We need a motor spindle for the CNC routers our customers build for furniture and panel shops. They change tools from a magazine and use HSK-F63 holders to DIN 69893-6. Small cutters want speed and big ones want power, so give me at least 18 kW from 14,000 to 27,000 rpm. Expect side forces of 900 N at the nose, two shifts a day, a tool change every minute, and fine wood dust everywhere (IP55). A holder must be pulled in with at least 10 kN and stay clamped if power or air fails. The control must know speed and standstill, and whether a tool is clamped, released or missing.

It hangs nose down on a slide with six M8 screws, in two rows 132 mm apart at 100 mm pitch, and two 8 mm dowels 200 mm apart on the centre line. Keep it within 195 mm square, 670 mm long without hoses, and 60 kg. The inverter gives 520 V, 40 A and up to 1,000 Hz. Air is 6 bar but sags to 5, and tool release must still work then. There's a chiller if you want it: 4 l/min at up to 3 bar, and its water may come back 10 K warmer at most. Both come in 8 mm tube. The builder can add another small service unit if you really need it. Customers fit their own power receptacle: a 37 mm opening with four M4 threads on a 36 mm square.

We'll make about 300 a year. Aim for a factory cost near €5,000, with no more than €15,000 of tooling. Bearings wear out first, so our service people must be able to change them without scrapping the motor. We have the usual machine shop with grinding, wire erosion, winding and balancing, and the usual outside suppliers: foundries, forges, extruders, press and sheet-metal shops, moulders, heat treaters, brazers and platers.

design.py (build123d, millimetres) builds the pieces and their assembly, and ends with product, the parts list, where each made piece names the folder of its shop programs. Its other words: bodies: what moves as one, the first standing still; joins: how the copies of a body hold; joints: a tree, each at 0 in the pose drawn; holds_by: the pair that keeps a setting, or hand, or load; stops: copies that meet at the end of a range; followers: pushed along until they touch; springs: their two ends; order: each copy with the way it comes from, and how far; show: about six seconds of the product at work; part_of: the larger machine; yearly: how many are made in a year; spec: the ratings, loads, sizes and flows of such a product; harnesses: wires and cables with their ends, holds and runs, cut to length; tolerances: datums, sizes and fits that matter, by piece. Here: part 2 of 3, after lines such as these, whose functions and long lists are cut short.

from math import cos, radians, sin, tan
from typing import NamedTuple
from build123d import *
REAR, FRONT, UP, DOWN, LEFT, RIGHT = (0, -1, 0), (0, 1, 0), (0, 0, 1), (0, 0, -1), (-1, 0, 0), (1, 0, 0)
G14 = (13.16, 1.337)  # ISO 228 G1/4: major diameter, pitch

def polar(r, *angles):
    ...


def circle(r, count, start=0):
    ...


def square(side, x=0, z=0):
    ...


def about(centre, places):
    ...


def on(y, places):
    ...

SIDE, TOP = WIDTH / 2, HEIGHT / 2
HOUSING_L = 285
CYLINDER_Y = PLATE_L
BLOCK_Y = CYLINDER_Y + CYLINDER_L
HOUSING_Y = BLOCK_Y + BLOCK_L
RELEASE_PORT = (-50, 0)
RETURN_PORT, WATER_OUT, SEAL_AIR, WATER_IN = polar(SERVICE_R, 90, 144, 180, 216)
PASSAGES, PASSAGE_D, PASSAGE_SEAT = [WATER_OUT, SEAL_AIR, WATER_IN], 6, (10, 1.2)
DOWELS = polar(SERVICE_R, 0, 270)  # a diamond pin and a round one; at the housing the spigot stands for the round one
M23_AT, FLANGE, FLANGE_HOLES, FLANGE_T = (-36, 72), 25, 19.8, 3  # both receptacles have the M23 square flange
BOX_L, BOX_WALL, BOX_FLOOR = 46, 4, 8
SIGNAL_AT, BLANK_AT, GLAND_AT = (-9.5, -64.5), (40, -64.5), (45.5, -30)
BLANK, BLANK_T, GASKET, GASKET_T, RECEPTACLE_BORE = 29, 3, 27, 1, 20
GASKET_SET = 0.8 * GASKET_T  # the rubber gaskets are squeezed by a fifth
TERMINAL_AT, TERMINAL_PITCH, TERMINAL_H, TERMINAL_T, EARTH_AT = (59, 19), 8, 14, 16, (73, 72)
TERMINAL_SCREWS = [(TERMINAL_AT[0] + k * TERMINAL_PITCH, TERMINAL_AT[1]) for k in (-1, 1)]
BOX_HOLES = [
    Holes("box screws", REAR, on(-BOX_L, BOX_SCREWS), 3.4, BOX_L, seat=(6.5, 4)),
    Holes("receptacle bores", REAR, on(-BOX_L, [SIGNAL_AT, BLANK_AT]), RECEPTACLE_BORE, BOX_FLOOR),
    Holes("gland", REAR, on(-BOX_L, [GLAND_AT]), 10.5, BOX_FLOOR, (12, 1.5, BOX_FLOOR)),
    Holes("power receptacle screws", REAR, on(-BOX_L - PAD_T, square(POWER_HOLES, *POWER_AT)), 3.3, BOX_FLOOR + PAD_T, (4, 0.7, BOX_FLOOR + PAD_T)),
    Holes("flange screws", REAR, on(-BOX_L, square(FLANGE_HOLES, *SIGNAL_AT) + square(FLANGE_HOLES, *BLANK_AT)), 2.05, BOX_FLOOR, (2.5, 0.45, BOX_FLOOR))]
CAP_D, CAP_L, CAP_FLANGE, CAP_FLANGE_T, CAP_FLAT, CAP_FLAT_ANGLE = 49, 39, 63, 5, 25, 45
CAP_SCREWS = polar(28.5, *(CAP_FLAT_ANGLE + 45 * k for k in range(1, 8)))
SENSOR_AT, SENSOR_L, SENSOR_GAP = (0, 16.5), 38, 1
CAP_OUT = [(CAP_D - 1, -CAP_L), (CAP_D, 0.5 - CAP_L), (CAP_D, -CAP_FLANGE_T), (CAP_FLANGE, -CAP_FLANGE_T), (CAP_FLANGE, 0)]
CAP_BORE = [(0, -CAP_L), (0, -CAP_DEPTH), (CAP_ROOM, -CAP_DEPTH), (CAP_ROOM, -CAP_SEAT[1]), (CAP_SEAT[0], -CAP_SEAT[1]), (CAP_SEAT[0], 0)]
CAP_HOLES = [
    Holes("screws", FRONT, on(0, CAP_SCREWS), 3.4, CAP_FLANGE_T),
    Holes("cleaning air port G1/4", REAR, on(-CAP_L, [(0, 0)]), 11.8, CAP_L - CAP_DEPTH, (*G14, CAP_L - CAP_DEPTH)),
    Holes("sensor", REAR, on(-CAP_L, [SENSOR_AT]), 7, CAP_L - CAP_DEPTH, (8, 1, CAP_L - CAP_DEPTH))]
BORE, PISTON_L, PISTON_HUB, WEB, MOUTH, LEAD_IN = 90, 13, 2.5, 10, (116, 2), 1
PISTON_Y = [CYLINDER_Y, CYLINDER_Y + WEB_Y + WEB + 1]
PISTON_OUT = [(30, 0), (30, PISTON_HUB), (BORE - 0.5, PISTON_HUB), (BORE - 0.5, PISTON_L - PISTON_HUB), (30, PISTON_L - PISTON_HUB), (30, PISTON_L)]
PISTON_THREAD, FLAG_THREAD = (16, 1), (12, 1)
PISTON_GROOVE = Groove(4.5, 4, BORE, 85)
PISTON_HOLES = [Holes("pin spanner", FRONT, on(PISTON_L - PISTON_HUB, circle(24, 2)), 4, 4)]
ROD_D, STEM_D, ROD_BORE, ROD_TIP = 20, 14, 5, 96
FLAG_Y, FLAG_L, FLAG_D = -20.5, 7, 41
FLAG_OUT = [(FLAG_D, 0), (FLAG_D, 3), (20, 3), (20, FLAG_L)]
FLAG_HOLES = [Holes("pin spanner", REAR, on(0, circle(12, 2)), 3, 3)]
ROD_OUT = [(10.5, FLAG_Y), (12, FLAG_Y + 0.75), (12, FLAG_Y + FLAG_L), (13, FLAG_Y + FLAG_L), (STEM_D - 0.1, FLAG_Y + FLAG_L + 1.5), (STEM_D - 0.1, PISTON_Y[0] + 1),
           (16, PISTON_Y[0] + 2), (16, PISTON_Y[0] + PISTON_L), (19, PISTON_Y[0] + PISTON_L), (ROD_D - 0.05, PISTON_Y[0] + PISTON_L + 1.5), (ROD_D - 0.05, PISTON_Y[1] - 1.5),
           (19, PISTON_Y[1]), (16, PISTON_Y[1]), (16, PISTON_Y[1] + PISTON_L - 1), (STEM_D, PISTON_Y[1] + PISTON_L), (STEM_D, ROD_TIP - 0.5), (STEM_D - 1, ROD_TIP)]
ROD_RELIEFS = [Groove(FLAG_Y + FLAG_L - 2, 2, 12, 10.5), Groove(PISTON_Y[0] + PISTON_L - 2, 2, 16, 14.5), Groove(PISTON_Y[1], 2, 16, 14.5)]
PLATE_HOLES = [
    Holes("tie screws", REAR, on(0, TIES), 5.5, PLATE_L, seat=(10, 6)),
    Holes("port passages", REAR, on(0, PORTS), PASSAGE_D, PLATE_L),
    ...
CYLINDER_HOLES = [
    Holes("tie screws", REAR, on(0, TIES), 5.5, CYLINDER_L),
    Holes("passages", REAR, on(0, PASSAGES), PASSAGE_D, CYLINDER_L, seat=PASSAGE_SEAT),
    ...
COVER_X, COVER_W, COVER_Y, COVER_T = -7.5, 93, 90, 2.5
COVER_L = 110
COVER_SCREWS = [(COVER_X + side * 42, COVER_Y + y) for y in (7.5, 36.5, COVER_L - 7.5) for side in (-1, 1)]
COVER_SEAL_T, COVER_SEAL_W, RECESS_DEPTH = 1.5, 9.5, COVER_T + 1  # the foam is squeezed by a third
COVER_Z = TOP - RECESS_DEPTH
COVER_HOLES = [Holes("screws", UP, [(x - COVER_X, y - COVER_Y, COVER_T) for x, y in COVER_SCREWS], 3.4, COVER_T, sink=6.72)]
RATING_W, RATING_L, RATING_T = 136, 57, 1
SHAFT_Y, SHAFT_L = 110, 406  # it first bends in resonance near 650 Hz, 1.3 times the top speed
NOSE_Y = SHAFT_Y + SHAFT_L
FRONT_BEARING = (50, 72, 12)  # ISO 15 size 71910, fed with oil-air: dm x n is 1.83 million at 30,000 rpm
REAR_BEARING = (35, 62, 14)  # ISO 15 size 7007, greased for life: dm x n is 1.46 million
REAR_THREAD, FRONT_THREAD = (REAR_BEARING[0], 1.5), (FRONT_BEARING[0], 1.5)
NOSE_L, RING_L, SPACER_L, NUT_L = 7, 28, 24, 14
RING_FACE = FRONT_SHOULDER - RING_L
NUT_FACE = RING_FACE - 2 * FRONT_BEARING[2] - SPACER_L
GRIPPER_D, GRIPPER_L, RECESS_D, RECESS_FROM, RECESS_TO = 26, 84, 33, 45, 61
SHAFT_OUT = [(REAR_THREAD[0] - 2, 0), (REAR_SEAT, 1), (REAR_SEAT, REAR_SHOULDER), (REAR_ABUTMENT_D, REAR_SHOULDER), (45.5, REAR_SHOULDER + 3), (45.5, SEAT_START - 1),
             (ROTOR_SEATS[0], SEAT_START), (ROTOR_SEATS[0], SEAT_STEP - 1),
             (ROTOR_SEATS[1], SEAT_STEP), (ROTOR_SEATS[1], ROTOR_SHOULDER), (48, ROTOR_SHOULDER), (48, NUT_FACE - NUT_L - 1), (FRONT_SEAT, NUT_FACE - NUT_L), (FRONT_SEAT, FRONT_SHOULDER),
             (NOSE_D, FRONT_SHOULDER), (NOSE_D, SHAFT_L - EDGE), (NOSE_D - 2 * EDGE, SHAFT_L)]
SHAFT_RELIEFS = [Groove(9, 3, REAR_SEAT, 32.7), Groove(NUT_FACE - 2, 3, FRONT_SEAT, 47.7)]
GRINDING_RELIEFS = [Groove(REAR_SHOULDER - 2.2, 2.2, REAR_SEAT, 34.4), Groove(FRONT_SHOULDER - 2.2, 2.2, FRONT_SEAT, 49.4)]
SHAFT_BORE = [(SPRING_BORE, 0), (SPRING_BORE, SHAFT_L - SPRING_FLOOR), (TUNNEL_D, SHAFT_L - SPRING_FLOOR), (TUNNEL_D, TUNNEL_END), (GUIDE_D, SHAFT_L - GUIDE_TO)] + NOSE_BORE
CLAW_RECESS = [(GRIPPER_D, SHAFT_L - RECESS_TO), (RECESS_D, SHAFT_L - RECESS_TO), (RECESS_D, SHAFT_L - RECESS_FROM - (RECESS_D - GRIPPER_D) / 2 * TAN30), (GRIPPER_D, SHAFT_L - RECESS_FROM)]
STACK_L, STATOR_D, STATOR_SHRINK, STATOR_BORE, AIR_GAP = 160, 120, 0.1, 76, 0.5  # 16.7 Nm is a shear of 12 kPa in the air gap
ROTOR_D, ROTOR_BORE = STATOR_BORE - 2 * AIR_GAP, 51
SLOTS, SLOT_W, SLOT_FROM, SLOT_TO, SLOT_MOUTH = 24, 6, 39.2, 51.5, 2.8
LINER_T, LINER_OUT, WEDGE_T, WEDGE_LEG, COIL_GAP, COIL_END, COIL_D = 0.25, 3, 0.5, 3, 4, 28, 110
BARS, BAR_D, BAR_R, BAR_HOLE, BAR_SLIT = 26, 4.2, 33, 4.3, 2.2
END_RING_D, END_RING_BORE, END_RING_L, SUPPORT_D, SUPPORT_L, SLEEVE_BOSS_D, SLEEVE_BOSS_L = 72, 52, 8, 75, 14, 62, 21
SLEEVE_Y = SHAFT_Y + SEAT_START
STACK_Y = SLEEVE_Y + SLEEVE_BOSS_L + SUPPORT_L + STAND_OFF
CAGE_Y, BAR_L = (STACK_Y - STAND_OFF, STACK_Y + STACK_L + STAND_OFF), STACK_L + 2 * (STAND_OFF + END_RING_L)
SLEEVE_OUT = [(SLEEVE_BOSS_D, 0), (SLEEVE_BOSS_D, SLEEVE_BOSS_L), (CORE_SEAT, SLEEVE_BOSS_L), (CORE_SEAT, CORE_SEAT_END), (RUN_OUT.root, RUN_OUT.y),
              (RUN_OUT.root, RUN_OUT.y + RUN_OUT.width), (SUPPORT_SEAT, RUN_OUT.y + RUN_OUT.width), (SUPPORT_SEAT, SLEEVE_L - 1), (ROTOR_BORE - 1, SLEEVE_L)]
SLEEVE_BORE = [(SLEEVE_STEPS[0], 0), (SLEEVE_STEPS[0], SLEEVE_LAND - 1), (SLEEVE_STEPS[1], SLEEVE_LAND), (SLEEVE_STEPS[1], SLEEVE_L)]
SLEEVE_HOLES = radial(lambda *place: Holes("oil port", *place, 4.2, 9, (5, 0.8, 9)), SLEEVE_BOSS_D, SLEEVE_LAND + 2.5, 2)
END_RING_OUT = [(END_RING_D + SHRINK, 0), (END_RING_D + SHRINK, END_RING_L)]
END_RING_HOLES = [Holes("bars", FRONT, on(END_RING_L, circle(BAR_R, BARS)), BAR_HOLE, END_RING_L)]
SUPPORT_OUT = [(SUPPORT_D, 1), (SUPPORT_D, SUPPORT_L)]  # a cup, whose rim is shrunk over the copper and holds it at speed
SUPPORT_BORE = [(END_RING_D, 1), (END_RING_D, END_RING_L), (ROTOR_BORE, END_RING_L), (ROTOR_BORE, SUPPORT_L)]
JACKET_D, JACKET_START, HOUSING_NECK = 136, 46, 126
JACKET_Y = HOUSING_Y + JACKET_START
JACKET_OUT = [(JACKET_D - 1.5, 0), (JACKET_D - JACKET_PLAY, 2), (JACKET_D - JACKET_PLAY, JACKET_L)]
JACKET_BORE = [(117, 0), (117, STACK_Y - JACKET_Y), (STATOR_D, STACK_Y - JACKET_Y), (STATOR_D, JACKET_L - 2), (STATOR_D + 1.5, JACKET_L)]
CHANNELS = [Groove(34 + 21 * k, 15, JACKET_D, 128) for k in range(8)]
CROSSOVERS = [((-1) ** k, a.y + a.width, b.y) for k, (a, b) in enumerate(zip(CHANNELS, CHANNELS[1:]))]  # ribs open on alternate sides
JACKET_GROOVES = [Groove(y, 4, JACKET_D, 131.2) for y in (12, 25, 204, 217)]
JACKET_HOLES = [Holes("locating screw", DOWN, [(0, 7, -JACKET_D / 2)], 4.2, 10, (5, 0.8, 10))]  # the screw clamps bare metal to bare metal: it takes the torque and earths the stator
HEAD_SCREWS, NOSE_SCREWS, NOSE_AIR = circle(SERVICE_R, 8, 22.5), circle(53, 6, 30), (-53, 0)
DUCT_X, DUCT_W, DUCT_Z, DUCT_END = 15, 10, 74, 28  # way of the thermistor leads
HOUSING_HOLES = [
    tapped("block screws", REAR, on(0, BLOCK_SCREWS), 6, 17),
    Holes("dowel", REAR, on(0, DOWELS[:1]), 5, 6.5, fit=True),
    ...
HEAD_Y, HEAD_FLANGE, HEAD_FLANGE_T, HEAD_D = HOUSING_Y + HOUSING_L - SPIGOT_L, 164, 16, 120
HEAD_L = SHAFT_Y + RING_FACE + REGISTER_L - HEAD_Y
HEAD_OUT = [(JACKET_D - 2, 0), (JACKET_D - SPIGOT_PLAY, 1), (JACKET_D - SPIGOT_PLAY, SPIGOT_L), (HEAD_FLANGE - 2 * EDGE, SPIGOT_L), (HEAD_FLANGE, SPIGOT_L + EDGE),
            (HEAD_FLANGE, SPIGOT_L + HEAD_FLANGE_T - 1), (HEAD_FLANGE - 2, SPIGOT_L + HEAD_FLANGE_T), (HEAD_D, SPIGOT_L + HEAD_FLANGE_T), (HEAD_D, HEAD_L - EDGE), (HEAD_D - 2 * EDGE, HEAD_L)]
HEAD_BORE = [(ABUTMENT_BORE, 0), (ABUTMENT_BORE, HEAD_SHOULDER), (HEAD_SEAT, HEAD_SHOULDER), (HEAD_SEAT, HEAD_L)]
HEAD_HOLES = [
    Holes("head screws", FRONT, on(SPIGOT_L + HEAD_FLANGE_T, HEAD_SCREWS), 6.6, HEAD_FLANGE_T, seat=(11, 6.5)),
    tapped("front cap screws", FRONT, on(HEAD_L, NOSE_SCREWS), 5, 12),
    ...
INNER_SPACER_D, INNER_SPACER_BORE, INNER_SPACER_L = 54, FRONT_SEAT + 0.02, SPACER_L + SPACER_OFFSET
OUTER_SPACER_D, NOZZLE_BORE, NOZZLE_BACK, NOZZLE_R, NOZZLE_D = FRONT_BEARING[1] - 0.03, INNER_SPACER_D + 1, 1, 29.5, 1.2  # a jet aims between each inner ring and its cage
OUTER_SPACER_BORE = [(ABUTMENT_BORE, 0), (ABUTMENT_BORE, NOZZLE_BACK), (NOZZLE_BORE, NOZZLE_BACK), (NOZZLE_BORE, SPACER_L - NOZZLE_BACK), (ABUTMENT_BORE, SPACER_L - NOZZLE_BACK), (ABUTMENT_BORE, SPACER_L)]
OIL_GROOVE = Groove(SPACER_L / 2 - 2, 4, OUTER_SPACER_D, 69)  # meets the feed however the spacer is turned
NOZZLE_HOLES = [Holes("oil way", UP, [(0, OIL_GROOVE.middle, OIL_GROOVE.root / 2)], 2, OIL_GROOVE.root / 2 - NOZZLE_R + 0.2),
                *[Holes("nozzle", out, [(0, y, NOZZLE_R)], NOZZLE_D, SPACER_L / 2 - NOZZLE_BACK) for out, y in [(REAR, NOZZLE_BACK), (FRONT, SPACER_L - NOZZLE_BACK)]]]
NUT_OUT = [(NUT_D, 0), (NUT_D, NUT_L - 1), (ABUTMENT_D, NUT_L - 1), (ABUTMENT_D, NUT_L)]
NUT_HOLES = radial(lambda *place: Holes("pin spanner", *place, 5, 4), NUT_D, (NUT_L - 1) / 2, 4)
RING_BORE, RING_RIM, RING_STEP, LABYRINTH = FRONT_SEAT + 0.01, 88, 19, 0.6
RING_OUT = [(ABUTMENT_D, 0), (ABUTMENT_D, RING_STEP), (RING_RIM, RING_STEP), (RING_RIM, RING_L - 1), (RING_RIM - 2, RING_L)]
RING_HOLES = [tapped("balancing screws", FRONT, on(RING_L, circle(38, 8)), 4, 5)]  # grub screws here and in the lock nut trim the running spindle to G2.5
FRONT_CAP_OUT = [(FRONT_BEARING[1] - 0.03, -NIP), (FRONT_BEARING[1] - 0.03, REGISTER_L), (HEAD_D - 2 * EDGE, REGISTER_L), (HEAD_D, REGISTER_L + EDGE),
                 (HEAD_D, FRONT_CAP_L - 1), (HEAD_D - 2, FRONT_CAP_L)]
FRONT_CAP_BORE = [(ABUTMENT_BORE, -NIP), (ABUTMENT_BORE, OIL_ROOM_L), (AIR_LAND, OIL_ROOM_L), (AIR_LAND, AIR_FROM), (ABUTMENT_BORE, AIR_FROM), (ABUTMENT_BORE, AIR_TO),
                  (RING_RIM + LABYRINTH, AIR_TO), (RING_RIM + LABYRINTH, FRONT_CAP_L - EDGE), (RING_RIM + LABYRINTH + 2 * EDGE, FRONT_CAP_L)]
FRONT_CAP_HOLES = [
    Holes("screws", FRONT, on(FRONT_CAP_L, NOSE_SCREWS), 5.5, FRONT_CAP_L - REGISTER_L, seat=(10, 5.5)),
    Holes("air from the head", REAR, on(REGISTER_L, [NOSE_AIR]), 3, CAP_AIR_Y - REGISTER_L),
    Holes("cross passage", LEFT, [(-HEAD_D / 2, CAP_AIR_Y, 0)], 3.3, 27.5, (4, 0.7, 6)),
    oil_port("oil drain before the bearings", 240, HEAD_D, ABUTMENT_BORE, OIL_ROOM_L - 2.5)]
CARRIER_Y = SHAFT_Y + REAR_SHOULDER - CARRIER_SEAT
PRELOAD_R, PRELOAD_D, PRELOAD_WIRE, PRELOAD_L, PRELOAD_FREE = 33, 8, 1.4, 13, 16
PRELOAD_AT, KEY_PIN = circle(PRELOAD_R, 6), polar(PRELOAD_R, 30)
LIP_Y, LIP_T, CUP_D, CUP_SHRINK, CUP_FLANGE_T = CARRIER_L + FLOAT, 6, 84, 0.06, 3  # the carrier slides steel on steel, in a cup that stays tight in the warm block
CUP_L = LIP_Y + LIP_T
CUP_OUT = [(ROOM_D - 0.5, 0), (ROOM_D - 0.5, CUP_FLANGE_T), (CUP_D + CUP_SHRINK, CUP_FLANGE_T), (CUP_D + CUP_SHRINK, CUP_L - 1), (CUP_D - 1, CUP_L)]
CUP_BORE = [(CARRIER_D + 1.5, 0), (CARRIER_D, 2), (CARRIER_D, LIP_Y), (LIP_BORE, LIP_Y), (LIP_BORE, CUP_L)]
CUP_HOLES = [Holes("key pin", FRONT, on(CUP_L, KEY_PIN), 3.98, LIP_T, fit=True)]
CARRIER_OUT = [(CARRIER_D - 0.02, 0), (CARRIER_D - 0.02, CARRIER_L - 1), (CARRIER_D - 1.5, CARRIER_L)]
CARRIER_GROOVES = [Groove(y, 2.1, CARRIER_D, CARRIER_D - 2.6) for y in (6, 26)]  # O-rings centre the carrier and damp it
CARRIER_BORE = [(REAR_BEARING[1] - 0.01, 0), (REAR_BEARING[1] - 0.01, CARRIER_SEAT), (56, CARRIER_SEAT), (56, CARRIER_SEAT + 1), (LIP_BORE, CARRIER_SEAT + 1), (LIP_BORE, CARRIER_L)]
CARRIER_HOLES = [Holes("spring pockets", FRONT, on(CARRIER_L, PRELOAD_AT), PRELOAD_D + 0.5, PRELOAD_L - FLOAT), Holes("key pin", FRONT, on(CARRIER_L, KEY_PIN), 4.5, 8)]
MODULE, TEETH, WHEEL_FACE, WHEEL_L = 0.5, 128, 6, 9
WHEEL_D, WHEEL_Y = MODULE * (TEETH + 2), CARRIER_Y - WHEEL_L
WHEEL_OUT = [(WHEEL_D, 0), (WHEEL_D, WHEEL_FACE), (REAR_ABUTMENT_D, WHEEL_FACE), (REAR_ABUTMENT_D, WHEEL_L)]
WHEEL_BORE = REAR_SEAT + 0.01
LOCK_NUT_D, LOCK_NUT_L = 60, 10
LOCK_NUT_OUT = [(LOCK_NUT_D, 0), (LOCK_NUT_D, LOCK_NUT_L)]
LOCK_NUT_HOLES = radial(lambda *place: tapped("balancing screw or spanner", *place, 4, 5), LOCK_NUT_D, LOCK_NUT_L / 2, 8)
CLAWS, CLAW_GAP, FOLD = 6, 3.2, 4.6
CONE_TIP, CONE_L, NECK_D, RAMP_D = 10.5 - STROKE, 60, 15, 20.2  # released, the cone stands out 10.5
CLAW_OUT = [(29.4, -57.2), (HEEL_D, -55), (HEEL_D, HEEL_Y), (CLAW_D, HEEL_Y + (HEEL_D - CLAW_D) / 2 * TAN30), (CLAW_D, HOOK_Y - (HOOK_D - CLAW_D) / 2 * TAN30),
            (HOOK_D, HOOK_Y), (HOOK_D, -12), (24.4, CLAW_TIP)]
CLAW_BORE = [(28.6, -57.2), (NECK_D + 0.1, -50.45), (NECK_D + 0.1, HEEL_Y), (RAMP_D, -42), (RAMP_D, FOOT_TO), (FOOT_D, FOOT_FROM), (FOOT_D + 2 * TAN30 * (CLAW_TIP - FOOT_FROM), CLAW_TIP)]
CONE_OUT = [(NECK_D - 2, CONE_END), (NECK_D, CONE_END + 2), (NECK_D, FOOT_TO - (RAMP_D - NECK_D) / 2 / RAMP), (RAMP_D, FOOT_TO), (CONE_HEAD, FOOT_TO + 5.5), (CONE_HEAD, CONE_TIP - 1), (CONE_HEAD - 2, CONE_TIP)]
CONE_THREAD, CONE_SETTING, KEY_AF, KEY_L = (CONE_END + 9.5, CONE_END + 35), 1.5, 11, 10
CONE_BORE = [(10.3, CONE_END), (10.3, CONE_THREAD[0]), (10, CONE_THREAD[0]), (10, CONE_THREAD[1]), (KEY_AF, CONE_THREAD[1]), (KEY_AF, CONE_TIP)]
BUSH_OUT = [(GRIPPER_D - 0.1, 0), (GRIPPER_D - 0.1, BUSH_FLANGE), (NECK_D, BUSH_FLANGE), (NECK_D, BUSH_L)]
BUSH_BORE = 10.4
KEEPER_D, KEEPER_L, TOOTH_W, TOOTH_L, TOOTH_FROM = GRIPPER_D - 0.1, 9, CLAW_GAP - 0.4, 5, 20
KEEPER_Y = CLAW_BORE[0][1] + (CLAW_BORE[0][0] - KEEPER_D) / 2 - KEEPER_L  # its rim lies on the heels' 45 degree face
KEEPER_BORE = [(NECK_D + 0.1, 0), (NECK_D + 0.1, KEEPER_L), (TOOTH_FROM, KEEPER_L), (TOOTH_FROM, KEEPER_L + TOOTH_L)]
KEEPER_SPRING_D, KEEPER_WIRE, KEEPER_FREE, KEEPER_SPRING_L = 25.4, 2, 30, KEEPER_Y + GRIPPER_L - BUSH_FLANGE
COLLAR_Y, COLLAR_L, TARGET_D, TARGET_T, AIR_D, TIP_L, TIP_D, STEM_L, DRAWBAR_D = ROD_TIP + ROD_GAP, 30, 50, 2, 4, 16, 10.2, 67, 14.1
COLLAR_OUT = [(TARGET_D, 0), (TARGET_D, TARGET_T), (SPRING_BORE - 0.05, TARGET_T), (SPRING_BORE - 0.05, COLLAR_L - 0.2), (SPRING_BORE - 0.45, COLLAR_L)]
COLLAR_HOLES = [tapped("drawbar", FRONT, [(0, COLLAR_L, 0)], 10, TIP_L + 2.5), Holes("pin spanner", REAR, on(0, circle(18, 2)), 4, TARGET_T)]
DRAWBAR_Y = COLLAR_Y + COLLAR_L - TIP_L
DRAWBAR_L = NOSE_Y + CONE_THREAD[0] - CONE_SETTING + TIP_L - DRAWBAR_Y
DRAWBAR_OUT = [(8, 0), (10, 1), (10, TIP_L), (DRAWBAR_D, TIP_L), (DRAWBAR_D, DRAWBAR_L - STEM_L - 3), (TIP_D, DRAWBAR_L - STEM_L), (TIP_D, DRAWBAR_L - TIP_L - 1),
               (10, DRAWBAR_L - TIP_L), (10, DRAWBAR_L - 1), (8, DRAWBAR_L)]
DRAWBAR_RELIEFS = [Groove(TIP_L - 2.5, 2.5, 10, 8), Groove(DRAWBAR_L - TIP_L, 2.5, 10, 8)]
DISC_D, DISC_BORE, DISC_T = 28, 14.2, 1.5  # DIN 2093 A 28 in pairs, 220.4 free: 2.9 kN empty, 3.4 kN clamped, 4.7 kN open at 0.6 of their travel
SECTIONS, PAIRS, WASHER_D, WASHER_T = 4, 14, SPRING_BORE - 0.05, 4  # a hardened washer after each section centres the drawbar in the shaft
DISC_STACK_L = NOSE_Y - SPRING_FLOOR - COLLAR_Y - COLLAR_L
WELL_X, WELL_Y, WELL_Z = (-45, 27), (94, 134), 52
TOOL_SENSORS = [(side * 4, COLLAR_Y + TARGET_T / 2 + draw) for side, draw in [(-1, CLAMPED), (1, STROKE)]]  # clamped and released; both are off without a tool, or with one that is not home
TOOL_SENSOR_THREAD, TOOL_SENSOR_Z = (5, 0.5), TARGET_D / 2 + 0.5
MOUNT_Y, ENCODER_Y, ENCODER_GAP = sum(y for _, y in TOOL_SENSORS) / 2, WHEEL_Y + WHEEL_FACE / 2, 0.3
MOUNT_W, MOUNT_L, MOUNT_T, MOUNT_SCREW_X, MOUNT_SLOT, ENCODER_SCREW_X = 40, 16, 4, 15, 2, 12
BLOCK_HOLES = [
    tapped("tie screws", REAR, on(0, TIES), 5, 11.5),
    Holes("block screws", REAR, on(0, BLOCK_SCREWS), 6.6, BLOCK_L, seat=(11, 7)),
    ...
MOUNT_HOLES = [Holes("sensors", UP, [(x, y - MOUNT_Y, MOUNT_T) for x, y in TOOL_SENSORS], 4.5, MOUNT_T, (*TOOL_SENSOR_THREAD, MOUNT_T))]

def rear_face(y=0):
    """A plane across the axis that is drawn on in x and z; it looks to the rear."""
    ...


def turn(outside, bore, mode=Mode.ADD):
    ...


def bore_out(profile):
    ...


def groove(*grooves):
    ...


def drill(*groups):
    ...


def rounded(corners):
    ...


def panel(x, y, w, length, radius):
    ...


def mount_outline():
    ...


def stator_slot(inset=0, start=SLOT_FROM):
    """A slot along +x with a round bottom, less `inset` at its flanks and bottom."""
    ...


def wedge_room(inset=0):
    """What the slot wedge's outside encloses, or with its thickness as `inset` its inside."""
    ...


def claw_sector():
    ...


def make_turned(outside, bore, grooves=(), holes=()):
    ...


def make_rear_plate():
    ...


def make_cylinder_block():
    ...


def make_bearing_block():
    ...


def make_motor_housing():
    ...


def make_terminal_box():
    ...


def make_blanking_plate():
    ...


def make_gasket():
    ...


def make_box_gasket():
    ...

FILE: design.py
def make_cover_gasket():
    with BuildPart() as piece:
        with BuildSketch():
            add(panel(0, 0, COVER_W, COVER_L, 3))
            add(panel(0, COVER_SEAL_W, COVER_W - 2 * COVER_SEAL_W, COVER_L - 2 * COVER_SEAL_W, 3), mode=Mode.SUBTRACT)
            with Locations(*[mouth[:2] for mouth in COVER_HOLES[0].mouths]):
                Circle(1.7, mode=Mode.SUBTRACT)
        extrude(amount=COVER_SEAL_T)
    return piece.part


def make_side_cover():
    with BuildPart() as piece:
        extrude(panel(0, 0, COVER_W, COVER_L, 3), COVER_T)
        drill(*COVER_HOLES)
    return piece.part


def make_rating_plate():
    with BuildPart() as piece:
        extrude(panel(0, 0, RATING_W, RATING_L, 4), RATING_T)
    return piece.part


def make_sensor_mount():
    with BuildPart() as piece:
        extrude(mount_outline(), MOUNT_T)
        drill(*MOUNT_HOLES)
    return piece.part


def make_cap():
    with BuildPart() as piece:
        turn(CAP_OUT, CAP_BORE)
        with BuildSketch(rear_face()):
            with PolarLocations(CAP_FLAT, 1, CAP_FLAT_ANGLE):
                Rectangle(CAP_FLANGE, CAP_FLANGE, align=(Align.MIN, Align.CENTER))
        extrude(amount=CAP_FLANGE_T, mode=Mode.SUBTRACT)
        drill(*CAP_HOLES)
    return piece.part


def make_piston():
    return make_turned(PISTON_OUT, PISTON_THREAD[0], [PISTON_GROOVE], PISTON_HOLES)


def make_push_rod():
    return make_turned(ROD_OUT, ROD_BORE, ROD_RELIEFS)


def make_sensor_flag():
    return make_turned(FLAG_OUT, FLAG_THREAD[0], holes=FLAG_HOLES)


def make_shaft():
    with BuildPart() as piece:
        turn(SHAFT_OUT, SHAFT_BORE)
        groove(*SHAFT_RELIEFS, *GRINDING_RELIEFS)
        bore_out(CLAW_RECESS)
    return piece.part


def make_cooling_sleeve():
    with BuildPart() as piece:
        turn(JACKET_OUT, JACKET_BORE)
        groove(*CHANNELS, *JACKET_GROOVES)
        for side, start, end in CROSSOVERS:
            with Locations((side * (CHANNELS[0].root / 2 + 5), (start + end) / 2, 0)):
                Box(10, end - start, JACKET_D, mode=Mode.SUBTRACT)
        drill(*JACKET_HOLES)
    return piece.part


def make_stator_core():
    with BuildPart() as piece:
        with BuildSketch(rear_face()):
            Circle((STATOR_D + STATOR_SHRINK) / 2)
            Circle(STATOR_BORE / 2, mode=Mode.SUBTRACT)
            with PolarLocations(0, SLOTS):
                add(stator_slot(), mode=Mode.SUBTRACT)
                Rectangle(SLOT_FROM, SLOT_MOUTH, align=(Align.MIN, Align.CENTER), mode=Mode.SUBTRACT)
        extrude(amount=-STACK_L)
    return piece.part


def make_slot_liner():
    with BuildPart() as piece:
        with BuildSketch(rear_face()):
            add(stator_slot())
            add(stator_slot(LINER_T), mode=Mode.SUBTRACT)
        extrude(amount=-STACK_L - 2 * LINER_OUT)
    return piece.part


def make_slot_wedge():
    with BuildPart() as piece:
        with BuildSketch(rear_face()):
            add(wedge_room())
            add(wedge_room(WEDGE_T), mode=Mode.SUBTRACT)
        extrude(amount=-STACK_L - 2 * LINER_OUT)
    return piece.part


def make_winding():
    # The room that three phases in star fill: the slots and both end windings
    with BuildPart() as piece:
        with BuildSketch(rear_face(-COIL_GAP)):
            with PolarLocations(0, SLOTS):
                add(stator_slot(LINER_T, SLOT_FROM + WEDGE_LEG) + wedge_room(WEDGE_T))
        extrude(amount=-STACK_L - 2 * COIL_GAP)
        inner, outer = SLOT_FROM + 0.3, COIL_D / 2
        for end, way in [(0, -1), (STACK_L, 1)]:
            near, far = end + way * COIL_GAP, end + way * COIL_END
            revolve(rounded([(inner, near, 0), (outer, near, 3), (outer, far, 3), (inner, far, 6)]), Axis.Y)
    return piece.part


def make_rotor_sleeve():
    return make_turned(SLEEVE_OUT, SLEEVE_BORE, holes=SLEEVE_HOLES)


def make_rotor_core(stock=0):
    with BuildPart() as piece:
        with BuildSketch(rear_face()):
            Circle(ROTOR_D / 2 + stock)
            Circle(ROTOR_BORE / 2 - stock, mode=Mode.SUBTRACT)
            with PolarLocations(BAR_R, BARS):
                Circle(BAR_HOLE / 2, mode=Mode.SUBTRACT)
                Rectangle(ROTOR_D / 2, BAR_SLIT, align=(Align.MIN, Align.CENTER), mode=Mode.SUBTRACT)
        extrude(amount=-STACK_L)
    return piece.part


def make_rotor_bar():
    return make_turned([(BAR_D, 0), (BAR_D, BAR_L)], 0)


def make_end_ring():
    return make_turned(END_RING_OUT, END_RING_BORE, holes=END_RING_HOLES)


def make_support_ring():
    return make_turned(SUPPORT_OUT, SUPPORT_BORE)


def make_bearing_head():
    return make_turned(HEAD_OUT, HEAD_BORE, holes=HEAD_HOLES)


def make_front_cap():
    return make_turned(FRONT_CAP_OUT, FRONT_CAP_BORE, holes=FRONT_CAP_HOLES)


def make_labyrinth_ring():
    return make_turned(RING_OUT, RING_BORE, holes=RING_HOLES)


def make_bearing_nut():
    return make_turned(NUT_OUT, FRONT_THREAD[0], holes=NUT_HOLES)


def make_lock_nut():
    return make_turned(LOCK_NUT_OUT, REAR_THREAD[0], holes=LOCK_NUT_HOLES)


def make_inner_spacer():
    return make_turned([(INNER_SPACER_D, 0), (INNER_SPACER_D, INNER_SPACER_L)], INNER_SPACER_BORE)


def make_outer_spacer():
    return make_turned([(OUTER_SPACER_D, 0), (OUTER_SPACER_D, SPACER_L)], OUTER_SPACER_BORE, [OIL_GROOVE], NOZZLE_HOLES)


def make_carrier_cup():
    return make_turned(CUP_OUT, CUP_BORE, holes=CUP_HOLES)


def make_bearing_carrier():
    return make_turned(CARRIER_OUT, CARRIER_BORE, CARRIER_GROOVES, CARRIER_HOLES)


def make_encoder_wheel():
    with BuildPart() as piece:
        turn(WHEEL_OUT, WHEEL_BORE)
        with BuildSketch(rear_face()):  # at 128 teeth the flanks are as good as straight
            flank = [(MODULE * (TEETH / 2 + h), MODULE * (0.785 + h * tan(radians(20)))) for h in (-1.25, 1.1)]
            with PolarLocations(0, TEETH, 180 / TEETH):
                Polygon(*[(x, -z) for x, z in flank], *flank[::-1], align=None)
        extrude(amount=-WHEEL_FACE, mode=Mode.SUBTRACT)
    return piece.part


def make_drawbar():
    return make_turned(DRAWBAR_OUT, AIR_D, DRAWBAR_RELIEFS)


def make_drawbar_collar():
    return make_turned(COLLAR_OUT, AIR_D, holes=COLLAR_HOLES)


def make_clamping_cone():
    with BuildPart() as piece:
        turn(CONE_OUT, CONE_BORE)
        with BuildSketch(rear_face(CONE_TIP)):
            RegularPolygon(KEY_AF / 2, 6, major_radius=False, rotation=30)
        extrude(amount=KEY_L, mode=Mode.SUBTRACT)
    return piece.part


def make_claw():
    with BuildPart() as piece:
        turn(CLAW_OUT, CLAW_BORE)
        extrude(rear_face() * claw_sector(), GRIPPER_L, dir=REAR, mode=Mode.INTERSECT)
    return piece.part


def make_stop_bush():
    return make_turned(BUSH_OUT, BUSH_BORE)


def make_claw_keeper():
    with BuildPart() as piece:
        with BuildSketch(rear_face(KEEPER_L)):
            with PolarLocations(0, CLAWS, 180 / CLAWS):
                Rectangle(KEEPER_D, TOOTH_W, align=(Align.MIN, Align.CENTER))
        extrude(amount=-TOOTH_L)
        turn([(KEEPER_D, 0), (KEEPER_D, KEEPER_L)], 0)
        turn([(KEEPER_D, 0), (KEEPER_D, KEEPER_L + TOOTH_L)], KEEPER_BORE, Mode.INTERSECT)
    return piece.part


def make_coil_spring(outside, wire, length):
    with BuildPart() as piece:  # the tube that the coils fill
        Cylinder(outside / 2, length, align=FOOT)
        Hole(outside / 2 - wire)
    return piece.part


# ---- Bought pieces. They stand along z, on the face that bears
FOOT, HANG = (Align.CENTER, Align.CENTER, Align.MIN), (Align.CENTER, Align.CENTER, Align.MAX)
CAP_HEADS = {3: (5.5, 2.5), 4: (7, 3), 5: (8.5, 4), 6: (10, 5)}  # ISO 4762: head, key
FITTING_L, WATER_FITTING_L, STUD_L, TUBE_D, PLUG_L = 17, 17, 9, 8, 33
PLUG_OUT, WATER_PLUG_OUT = 32, 46
M23_L, SIGNAL_L, INSERT_BACK, INSERT_FRONT, PIN_L = 24, 19, 6, 12, 6.5
M23_PLACES = circle(6.5, 9, 90) + circle(2.4, 3, 270)
M23_PINS = M23_PLACES[1:9]
SIGNAL_PINS = [(3.3 * x, 3.8 * y) for x, rows in [(-1.5, 2), (-0.5, 3), (0.5, 3), (1.5, 2)] for y in [k - (rows - 1) / 2 for k in range(rows)]]
ENCODER_H, GLAND_L, SENSOR_CABLE_D = 20, 19, 3


def disc(d, start, end, mode=Mode.ADD):
    with Locations((0, 0, start)):
        Cylinder(d / 2, end - start, align=FOOT, mode=mode)


def hexagon(flats, start, end, mode=Mode.ADD):
    with BuildSketch(Plane.XY.offset(start)) as outline:
        RegularPolygon(flats / 2, 6, major_radius=False)
    extrude(outline.sketch, end - start, mode=mode)


def make_cap_screw(d, length):
    head, key = CAP_HEADS[d]
    with BuildPart() as piece:
        disc(head, 0, d)
        chamfer(piece.edges().sort_by(Axis.Z)[-1], d / 10)
        disc(d, -length, 0)
        hexagon(key, 0.45 * d, d, Mode.SUBTRACT)
    return piece.part


def make_countersunk_screw(d, length, head, key=None):
    with BuildPart() as piece:
        Cone(0, head / 2, head / 2, align=HANG)
        disc(d, -length, 0)
        if key:
            hexagon(key, -1.3, 0, Mode.SUBTRACT)
        else:
            Box(head, 0.6, 0.7, align=HANG, mode=Mode.SUBTRACT)
    return piece.part


def make_flange_screw():
    with BuildPart() as piece:
        disc(4.5, 0, 1.8)
        fillet(piece.edges().sort_by(Axis.Z)[-1], 0.6)
        disc(2.5, -8, 0)
        with Locations((0, 0, 1)):
            Box(5, 0.6, 1, rotation=(0, 0, 30), align=FOOT, mode=Mode.SUBTRACT)
    return piece.part


def make_set_screw(d, length, through=False):
    with BuildPart() as piece:
        disc(d, -length, 0)
        hexagon(d / 2, -length if through else -0.45 * d, 0, Mode.SUBTRACT)
    return piece.part


def make_ring(bore, outside, length):
    with BuildPart() as piece:
        disc(outside, 0, length)
        if bore:
            Hole(bore / 2)
    return piece.part


def make_diamond_pin(d, length, allowance=0.02):
    """Its lower half, p6, is pressed in; the upper one is a sliding fit, relieved to two lands, so that it locates along x only."""
    with BuildPart() as piece:
        with BuildSketch():
            Circle((d + allowance) / 2)
        extrude(amount=length / 2)
        with BuildSketch(Plane.XY.offset(length / 2)):
            Polygon(*polar(0.7 * d, 0), *polar(0.4 * d, 90), *polar(0.7 * d, 180), *polar(0.4 * d, 270), align=None)
            Circle((d - allowance) / 2, mode=Mode.INTERSECT)
        extrude(amount=length / 2)
    return piece.part


def make_o_ring(bore, cord):
    with BuildPart() as piece:
        Torus((bore + cord) / 2, cord / 2)
    return piece.part


def make_sensor_nut(d, flats):
    with BuildPart() as piece:
        hexagon(flats, 0, d / 2)
        Hole(d / 2)
    return piece.part


def make_bearing_ring(size, inner):
    # The balls and cage are drawn as part of the outer ring
    bore, outside, width = size
    land = bore + (outside - bore) / 3
    track = [(land, 0), (land, width / 3), (land - 3, width / 2), (land, 2 * width / 3), (land, width)]
    with BuildPart() as piece:
        if inner:
            turn(track, bore)
        else:
            rim = outside - (outside - bore) / 3
            turn([(outside, 0), (outside, width)], [(rim, 0), (rim, 0.3)] + [(d + 0.06, min(max(y, 0.3), width - 0.3)) for d, y in track] + [(rim, width - 0.3), (rim, width)])
    return piece.part


def make_disc_springs():
    section = DISC_STACK_L / SECTIONS
    pitch = (section - WASHER_T) / PAIRS
    dish = pitch - 2 * DISC_T
    rims = [(d, k * pitch + y) for k in range(0, PAIRS, 2) for d, y in [(DISC_D, pitch - dish), (DISC_D - 6, pitch), (DISC_D, pitch + dish)]]
    outline = [(DISC_D, 0), *rims, (DISC_D, section - WASHER_T), (WASHER_D, section - WASHER_T), (WASHER_D, section)]
    with BuildPart() as piece:  # the pairs face each other in turn; one body with the washers
        turn([(d, k * section + y) for k in range(SECTIONS) for d, y in outline], DISC_BORE)
    return piece.part


def make_air_fitting():
    with BuildPart() as piece:
        disc(G14[0], -STUD_L, 0)
        disc(17.5, 0, 2.5)
        hexagon(14.5, 2.5, 11)
        disc(14, 11, FITTING_L - 3)
        disc(TUBE_D, -4, FITTING_L, Mode.SUBTRACT)
        Hole(PASSAGE_D / 2)
    return piece.part


def make_release_ring():
    with BuildPart() as piece:
        disc(14.5, FITTING_L - 3, FITTING_L)
        fillet(piece.edges().sort_by(Axis.Z)[-1], 0.8)
        Hole(TUBE_D / 2)
    return piece.part

def make_water_fitting():
    with BuildPart() as piece:
        disc(G14[0], -STUD_L, 0)
        hexagon(18, 0, 4.5)
        disc(12, 4.5, WATER_FITTING_L)
        hexagon(14, WATER_FITTING_L - 9.5, WATER_FITTING_L - 6)
        with BuildSketch(Plane.XY.offset(WATER_FITTING_L - 6)):  # the nut's knurl
            Polygon(*[point for pair in zip(circle(7.2, 24), circle(6.7, 24, 7.5)) for point in pair], align=None)
        extrude(amount=5)
        disc(TUBE_D, 2, WATER_FITTING_L, Mode.SUBTRACT)
        Hole(PASSAGE_D / 2)
    return piece.part


def make_blanking_plug():
    with BuildPart() as piece:
        with BuildSketch():
            SlotOverall(14, 9.5)
        extrude(amount=-2.5)
        fillet(piece.edges().filter_by(Plane.XY), 0.9)
        disc(TUBE_D, -PLUG_L, -2)
    return piece.part


def make_receptacle_shell(d, length, lock_screw=False):
    with BuildPart() as piece:
        with BuildSketch():
            RectangleRounded(FLANGE, FLANGE, 2.5)
            with Locations(*square(FLANGE_HOLES)):
                Circle(1.4, mode=Mode.SUBTRACT)
        extrude(amount=FLANGE_T)
        disc(d - 1.5, FLANGE_T, length)
        disc(d, length - 10, length - 1)
        if lock_screw:
            with Locations(Plane((0, FLANGE / 2 - 0.5, FLANGE_T + 1.8), z_dir=(0, 1, 0))):
                Cylinder(1.4, 2, align=HANG)
                Box(0.5, 3, 0.6, align=HANG, mode=Mode.SUBTRACT)
        Hole(9.5)
    return piece.part


def make_receptacle_insert(places):
    with BuildPart() as piece:
        disc(19.06, -INSERT_BACK, INSERT_FRONT)
        with Locations(*places):
            Hole(0.47)
    return piece.part


def make_gland():
    with BuildPart() as piece:
        disc(14, 4.5, GLAND_L)
        fillet(piece.edges().sort_by(Axis.Z)[-1], 4)
        hexagon(14, 4.5, 12)
        hexagon(15, 0, 3.5)
        disc(12, -8, 4.5)
        Hole(SENSOR_CABLE_D / 2)
    return piece.part


def make_proximity_sensor(d):
    with BuildPart() as piece:
        disc(d, 0, SENSOR_L - 3)
        disc(0.8 * d, SENSOR_L - 3, SENSOR_L)
    return piece.part


def make_encoder_head():
    with BuildPart() as piece:
        Box(2 * ENCODER_SCREW_X + 9, 12, MOUNT_T, align=FOOT)
        Box(14, 12, ENCODER_H, align=FOOT)
        disc(9, WHEEL_D / 2 + ENCODER_GAP - WELL_Z, 0)
        with GridLocations(2 * ENCODER_SCREW_X, 0, 2, 1):
            Hole(2.25)
    return piece.part


def make_terminal_block():
    """The motor leads enter from above, the supply from the side of the power opening."""
    with BuildPart() as piece:
        Box(4 * TERMINAL_PITCH, TERMINAL_H, TERMINAL_T, align=FOOT)
        with Locations((0, 0, TERMINAL_T)):
            with GridLocations(2 * TERMINAL_PITCH, 0, 2, 1):
                CounterBoreHole(1.7, 2.9, TERMINAL_T - 4)
            with Locations((0, 4.5)), GridLocations(TERMINAL_PITCH, 0, 4, 1):
                Hole(1.8, 8)
    return piece.part


def make_thermistor():
    with BuildPart() as piece:
        Box(8, 4, 2.5, align=FOOT)
    return piece.part


# ---- Placing
def at(y=0, place=(0, 0)):
    """A piece that is built about the spindle's axis."""
    return Pos(place[0], y, TOP + place[1])


def facing(out, point, turn=0):
    """A piece that is built along z; the point counts from the spindle's axis."""
    across = FRONT if out in (LEFT, RIGHT) else RIGHT
    return Plane(Vector(point) + (0, 0, TOP), x_dir=across, z_dir=out).location * Rot(Z=turn)


def rearward(y, places=((0, 0),), turn=0):
    return [facing(REAR, point, turn) for point in on(y, places)]


def forward(y, places=((0, 0),)):
    return [facing(FRONT, point) for point in on(y, places)]


def in_holes(holes, y=0, sunk=0):
    """Places in the mouths of holes, or on the floors of their counterbores, for a piece that stands at y."""
    depth = sunk + (holes.seat[1] if holes.seat else 0)
    return [facing(holes.out, Vector(mouth) + (0, y, 0) - Vector(holes.out) * depth) for mouth in holes.mouths]


def named(holes, name):
    return next(h for h in holes if h.name == name)


def round_axis(y, count):
    return [at(y) * Rot(Y=-k * 360 / count) for k in range(count)]


FRONT_BEARING_Y = [SHAFT_Y + NUT_FACE, SHAFT_Y + RING_FACE - FRONT_BEARING[2]]
REAR_BEARING_Y = [CARRIER_Y + REAR_BEARING[2], CARRIER_Y]
AIR_FITTINGS = [(0, RETURN_PORT, 0), (0, RELEASE_PORT, 90), (0, SEAL_AIR, 0), (-CAP_L, (0, 0), 90)]  # face, place, turn of the plug's head
WATER_FITTINGS = [(WATER_OUT, -50), (WATER_IN, 0)]
DIAMOND_PINS = [(HOUSING_Y, 90), (BLOCK_Y, -45), (CYLINDER_Y, -45)]  # joint, turn: the lands lie square to the line to the spigot or round pin
SIGNAL_Y = -BOX_L - GASKET_SET
SEAT_MIDDLE = PASSAGE_SEAT[1] / 2
THERMISTOR_AT = (DUCT_X, 46)

if __name__ == "__main__":
    piston, end_ring, support_ring, rotor_bar = make_piston(), make_end_ring(), make_support_ring(), make_rotor_bar()
    claw, liner, preload_spring = make_claw(), make_slot_liner(), make_coil_spring(PRELOAD_D, PRELOAD_WIRE, PRELOAD_L)
    wedge, gasket, carrier_seal = make_slot_wedge(), make_gasket(), make_o_ring(75, 1.5)
    front_inner, front_outer = make_bearing_ring(FRONT_BEARING, True), make_bearing_ring(FRONT_BEARING, False)
    rear_inner, rear_outer = make_bearing_ring(REAR_BEARING, True), make_bearing_ring(REAR_BEARING, False)
    air_fitting, release_ring, water_fitting, plug = make_air_fitting(), make_release_ring(), make_water_fitting(), make_blanking_plug()
    tool_sensor, tool_sensor_nut, contact = make_proximity_sensor(5), make_sensor_nut(5, 8), make_ring(0, 1, INSERT_BACK + INSERT_FRONT + PIN_L)
    tie_screw, block_screw, head_screw, nose_screw = make_cap_screw(5, 80), make_cap_screw(6, 70), make_cap_screw(6, 25), make_cap_screw(5, 25)
    box_screw, small_screw, sensor_screw, flange_screw = make_cap_screw(3, 50), make_cap_screw(3, 10), make_cap_screw(4, 10), make_flange_screw()
    cover_screw, blank_screw = make_countersunk_screw(3, 10, 6.72, 2), make_countersunk_screw(2.5, 10, 5.5)
    air_plug, water_plug, dowel, diamond_pin = make_set_screw(5, 4), make_set_screw(8, 8), make_ring(0, 5, 12), make_diamond_pin(5, 12)
    passage_seal, jacket_seal, piston_seal = make_o_ring(7, 1.5), make_o_ring(131, 3), make_o_ring(85, 3)
    assembly = Compound(children=[
        at(HOUSING_Y) * make_motor_housing(),  # Motor housing-1
        at(BLOCK_Y) * make_bearing_block(),  # Bearing block-1
        at(CYLINDER_Y) * make_cylinder_block(),  # Cylinder block-1
        at() * make_rear_plate(),  # Rear plate-1
        at() * make_terminal_box(),  # Terminal box-1
        at() * make_cap(),  # Cap-1
        at(SIGNAL_Y, BLANK_AT) * make_blanking_plate(),  # Blanking plate-1
        *[place * gasket for place in rearward(-BOX_L, [SIGNAL_AT, BLANK_AT])],  # Gasket
        rearward(0)[0] * make_box_gasket(),  # Box gasket-1
        facing(UP, (COVER_X, COVER_Y, TOP - COVER_T)) * make_side_cover(),  # Side cover-1
        facing(UP, (COVER_X, COVER_Y, COVER_Z)) * make_cover_gasket(),  # Cover gasket-1
        facing(UP, (0, BLOCK_Y - RATING_L, TOP)) * make_rating_plate(),  # Rating plate-1
        facing(UP, (0, MOUNT_Y, WELL_Z)) * make_sensor_mount(),  # Sensor mount-1
        at() * make_push_rod(),  # Push rod-1
        *[place * piston for place in (at(PISTON_Y[0] + PISTON_L) * Rot(Z=180), at(PISTON_Y[1]))],  # Piston
        at(FLAG_Y) * make_sensor_flag(),  # Sensor flag-1
        at(JACKET_Y) * make_cooling_sleeve(),  # Cooling sleeve-1
        at(STACK_Y) * make_stator_core(),  # Stator core-1
        *[place * liner for place in round_axis(STACK_Y - LINER_OUT, SLOTS)],  # Slot liner
        *[place * wedge for place in round_axis(STACK_Y - LINER_OUT, SLOTS)],  # Slot wedge
        at(STACK_Y) * make_winding(),  # Winding-1
        at(SHAFT_Y) * make_shaft(),  # Shaft-1
        at(SLEEVE_Y) * make_rotor_sleeve(),  # Rotor sleeve-1
        at(STACK_Y) * make_rotor_core(),  # Rotor core-1
        *[at(CAGE_Y[0] - END_RING_L, place) * rotor_bar for place in circle(BAR_R, BARS)],  # Rotor bar
        *[at(y) * end_ring for y in (CAGE_Y[1], CAGE_Y[0] - END_RING_L)],  # End ring
        *[place * support_ring for place in (at(CAGE_Y[1]), at(CAGE_Y[0]) * Rot(Z=180))],  # Support ring
        at(HEAD_Y) * make_bearing_head(),  # Bearing head-1
        at(SHAFT_Y + RING_FACE) * make_front_cap(),  # Front cap-1
        at(SHAFT_Y + RING_FACE) * make_labyrinth_ring(),  # Labyrinth ring-1
        at(SHAFT_Y + NUT_FACE - NUT_L) * make_bearing_nut(),  # Bearing nut-1
        at(FRONT_BEARING_Y[1] - SPACER_L) * make_inner_spacer(),  # Inner spacer-1
        at(FRONT_BEARING_Y[1] - SPACER_L) * make_outer_spacer(),  # Outer spacer-1
        at(CARRIER_Y) * make_carrier_cup(),  # Carrier cup-1
        at(CARRIER_Y) * make_bearing_carrier(),  # Bearing carrier-1
        *[place * preload_spring for place in rearward(CARRIER_Y + LIP_Y, PRELOAD_AT)],  # Preload spring
        at(WHEEL_Y) * make_encoder_wheel(),  # Encoder wheel-1
        at(DRAWBAR_Y) * make_drawbar(),  # Drawbar-1
        at(COLLAR_Y) * make_drawbar_collar(),  # Drawbar collar-1
        at(NOSE_Y) * make_clamping_cone(),  # Clamping cone-1
        *[place * claw for place in round_axis(NOSE_Y, CLAWS)],  # Claw
        at(NOSE_Y - GRIPPER_L) * make_stop_bush(),  # Stop bush-1
        at(NOSE_Y + KEEPER_Y) * make_claw_keeper(),  # Claw keeper-1
        rearward(NOSE_Y + KEEPER_Y)[0] * make_coil_spring(KEEPER_SPRING_D, KEEPER_WIRE, KEEPER_SPRING_L),  # Keeper spring-1
        at(COLLAR_Y + COLLAR_L) * make_disc_springs(),  # Disc spring stack-1
        forward(DRAWBAR_Y + DRAWBAR_L + 8)[0] * make_set_screw(10, 8, True),  # Lock screw-1
        *[at(y) * front_inner for y in FRONT_BEARING_Y],  # Front bearing inner ring
        *[at(y) * front_outer for y in FRONT_BEARING_Y],  # Front bearing outer ring
        *[at(y) * rear_inner for y in REAR_BEARING_Y],  # Rear bearing inner ring
        *[at(y) * rear_outer for y in REAR_BEARING_Y],  # Rear bearing outer ring
        at(WHEEL_Y - LOCK_NUT_L) * make_lock_nut(),  # Lock nut-1
        *[rearward(y, [place])[0] * air_fitting for y, place, _ in AIR_FITTINGS],  # Air fitting
        *[rearward(y, [place])[0] * release_ring for y, place, _ in AIR_FITTINGS],  # Release ring
        *[rearward(0, [place], 30)[0] * water_fitting for place, _ in WATER_FITTINGS],  # Water fitting
        *[rearward(y - PLUG_OUT, [place], turn)[0] * plug for y, place, turn in AIR_FITTINGS],  # Blanking plug
        *[rearward(-WATER_PLUG_OUT, [place], turn)[0] * plug for place, turn in WATER_FITTINGS],  # Blanking plug
        rearward(0, [M23_AT])[0] * make_receptacle_shell(23, M23_L, True),  # Encoder receptacle-1
        rearward(0, [M23_AT])[0] * make_receptacle_insert(M23_PLACES),  # Encoder insert-1
        *[place * contact for place in rearward(INSERT_BACK, about(M23_AT, M23_PINS))],  # Encoder contact
        rearward(SIGNAL_Y, [SIGNAL_AT])[0] * make_receptacle_shell(22, SIGNAL_L),  # Signal receptacle-1
        rearward(SIGNAL_Y, [SIGNAL_AT])[0] * make_receptacle_insert(SIGNAL_PINS),  # Signal insert-1
        *[place * contact for place in rearward(SIGNAL_Y + INSERT_BACK, about(SIGNAL_AT, SIGNAL_PINS))],  # Signal contact
        rearward(-BOX_L, [GLAND_AT])[0] * make_gland(),  # Cable gland-1
        rearward(FLAG_Y - SENSOR_GAP, [SENSOR_AT])[0] * make_proximity_sensor(8),  # Proximity sensor-1
        rearward(-CAP_L, [SENSOR_AT], 30)[0] * make_sensor_nut(8, 13),  # Sensor nut-1
        *[facing(UP, (x, y, TOOL_SENSOR_Z)) * tool_sensor for x, y in TOOL_SENSORS],  # Tool sensor
        *[facing(UP, (x, y, WELL_Z + MOUNT_T)) * tool_sensor_nut for x, y in TOOL_SENSORS],  # Tool sensor nut
        facing(UP, (0, ENCODER_Y, WELL_Z)) * make_encoder_head(),  # Encoder head-1
        rearward(STACK_Y - COIL_END, [THERMISTOR_AT])[0] * make_thermistor(),  # Thermistor-1
        rearward(0, [TERMINAL_AT])[0] * make_terminal_block(),  # Terminal block-1
        rearward(0, [EARTH_AT])[0] * make_ring(4.3, 9, 0.8),  # Earth washer-1
        rearward(-0.8, [EARTH_AT])[0] * make_cap_screw(4, 8),  # Earth screw-1
        *[place * tie_screw for place in in_holes(named(PLATE_HOLES, "tie screws"))],  # Tie screw
        *[place * block_screw for place in in_holes(named(BLOCK_HOLES, "block screws"), BLOCK_Y)],  # Block screw
        *[place * head_screw for place in in_holes(named(HEAD_HOLES, "head screws"), HEAD_Y)],  # Head screw
        *[place * nose_screw for place in in_holes(named(FRONT_CAP_HOLES, "screws"), SHAFT_Y + RING_FACE)],  # Front cap screw
        *[place * box_screw for place in in_holes(named(BOX_HOLES, "box screws"))],  # Box screw
        *[place * small_screw for place in rearward(-CAP_FLANGE_T, CAP_SCREWS)],  # Cap screw
        *[place * small_screw for place in rearward(-4, TERMINAL_SCREWS)],  # Terminal screw
        *[place * sensor_screw for place in in_holes(named(BLOCK_HOLES, "sensor screws"), BLOCK_Y, -MOUNT_T)],  # Sensor screw
        *[place * flange_screw for place in rearward(-FLANGE_T, square(FLANGE_HOLES, *M23_AT))],  # Flange screw
        *[place * flange_screw for place in rearward(SIGNAL_Y - FLANGE_T, square(FLANGE_HOLES, *SIGNAL_AT))],  # Flange screw
        *[place * blank_screw for place in rearward(SIGNAL_Y - BLANK_T, square(FLANGE_HOLES, *BLANK_AT), -20)],  # Blanking plate screw
        *[facing(UP, (x, y, TOP)) * cover_screw for x, y in COVER_SCREWS],  # Cover screw
        *[place * air_plug for place in in_holes(named(CYLINDER_HOLES, "cross passages"), CYLINDER_Y, 0.3)],  # Air screw plug
        in_holes(named(HEAD_HOLES, "cross passage"), HEAD_Y, 0.2)[0] * air_plug,  # Air screw plug-3
        in_holes(named(FRONT_CAP_HOLES, "cross passage"), SHAFT_Y + RING_FACE, 0.2)[0] * make_set_screw(4, 4),  # Nose screw plug-1
        *[place * water_plug for place in in_holes(named(HOUSING_HOLES, "water cross passages"), HOUSING_Y, 0.3)],  # Water screw plug
        in_holes(named(HOUSING_HOLES, "locating screw"), HOUSING_Y)[0] * make_cap_screw(5, 20),  # Locating screw-1
        *[forward(y - 6, DOWELS)[1] * dowel for y in (BLOCK_Y, CYLINDER_Y)],  # Dowel
        *[rearward(y + 6, DOWELS, turn)[0] * diamond_pin for y, turn in DIAMOND_PINS],  # Diamond pin
        rearward(CARRIER_Y + CUP_L, KEY_PIN)[0] * make_ring(0, 4, 14),  # Key pin-1
        *[place * passage_seal for y in (HOUSING_Y, BLOCK_Y, CYLINDER_Y) for place in forward(y + SEAT_MIDDLE, PASSAGES)],  # Passage O-ring
        forward(CYLINDER_Y + SEAT_MIDDLE, [RETURN_PORT])[0] * passage_seal,  # Passage O-ring-10
        forward(HOUSING_Y + HOUSING_L - SEAT_MIDDLE, [SEAL_AIR])[0] * passage_seal,  # Passage O-ring-11
        forward(HEAD_Y + HEAD_L - SEAT_MIDDLE, [NOSE_AIR])[0] * passage_seal,  # Passage O-ring-12
        *[forward(JACKET_Y + g.middle)[0] * jacket_seal for g in JACKET_GROOVES],  # Sleeve O-ring
        *[forward(y + PISTON_GROOVE.middle)[0] * piston_seal for y in PISTON_Y],  # Piston O-ring
        *[forward(CARRIER_Y + g.middle)[0] * carrier_seal for g in CARRIER_GROOVES],  # Carrier O-ring
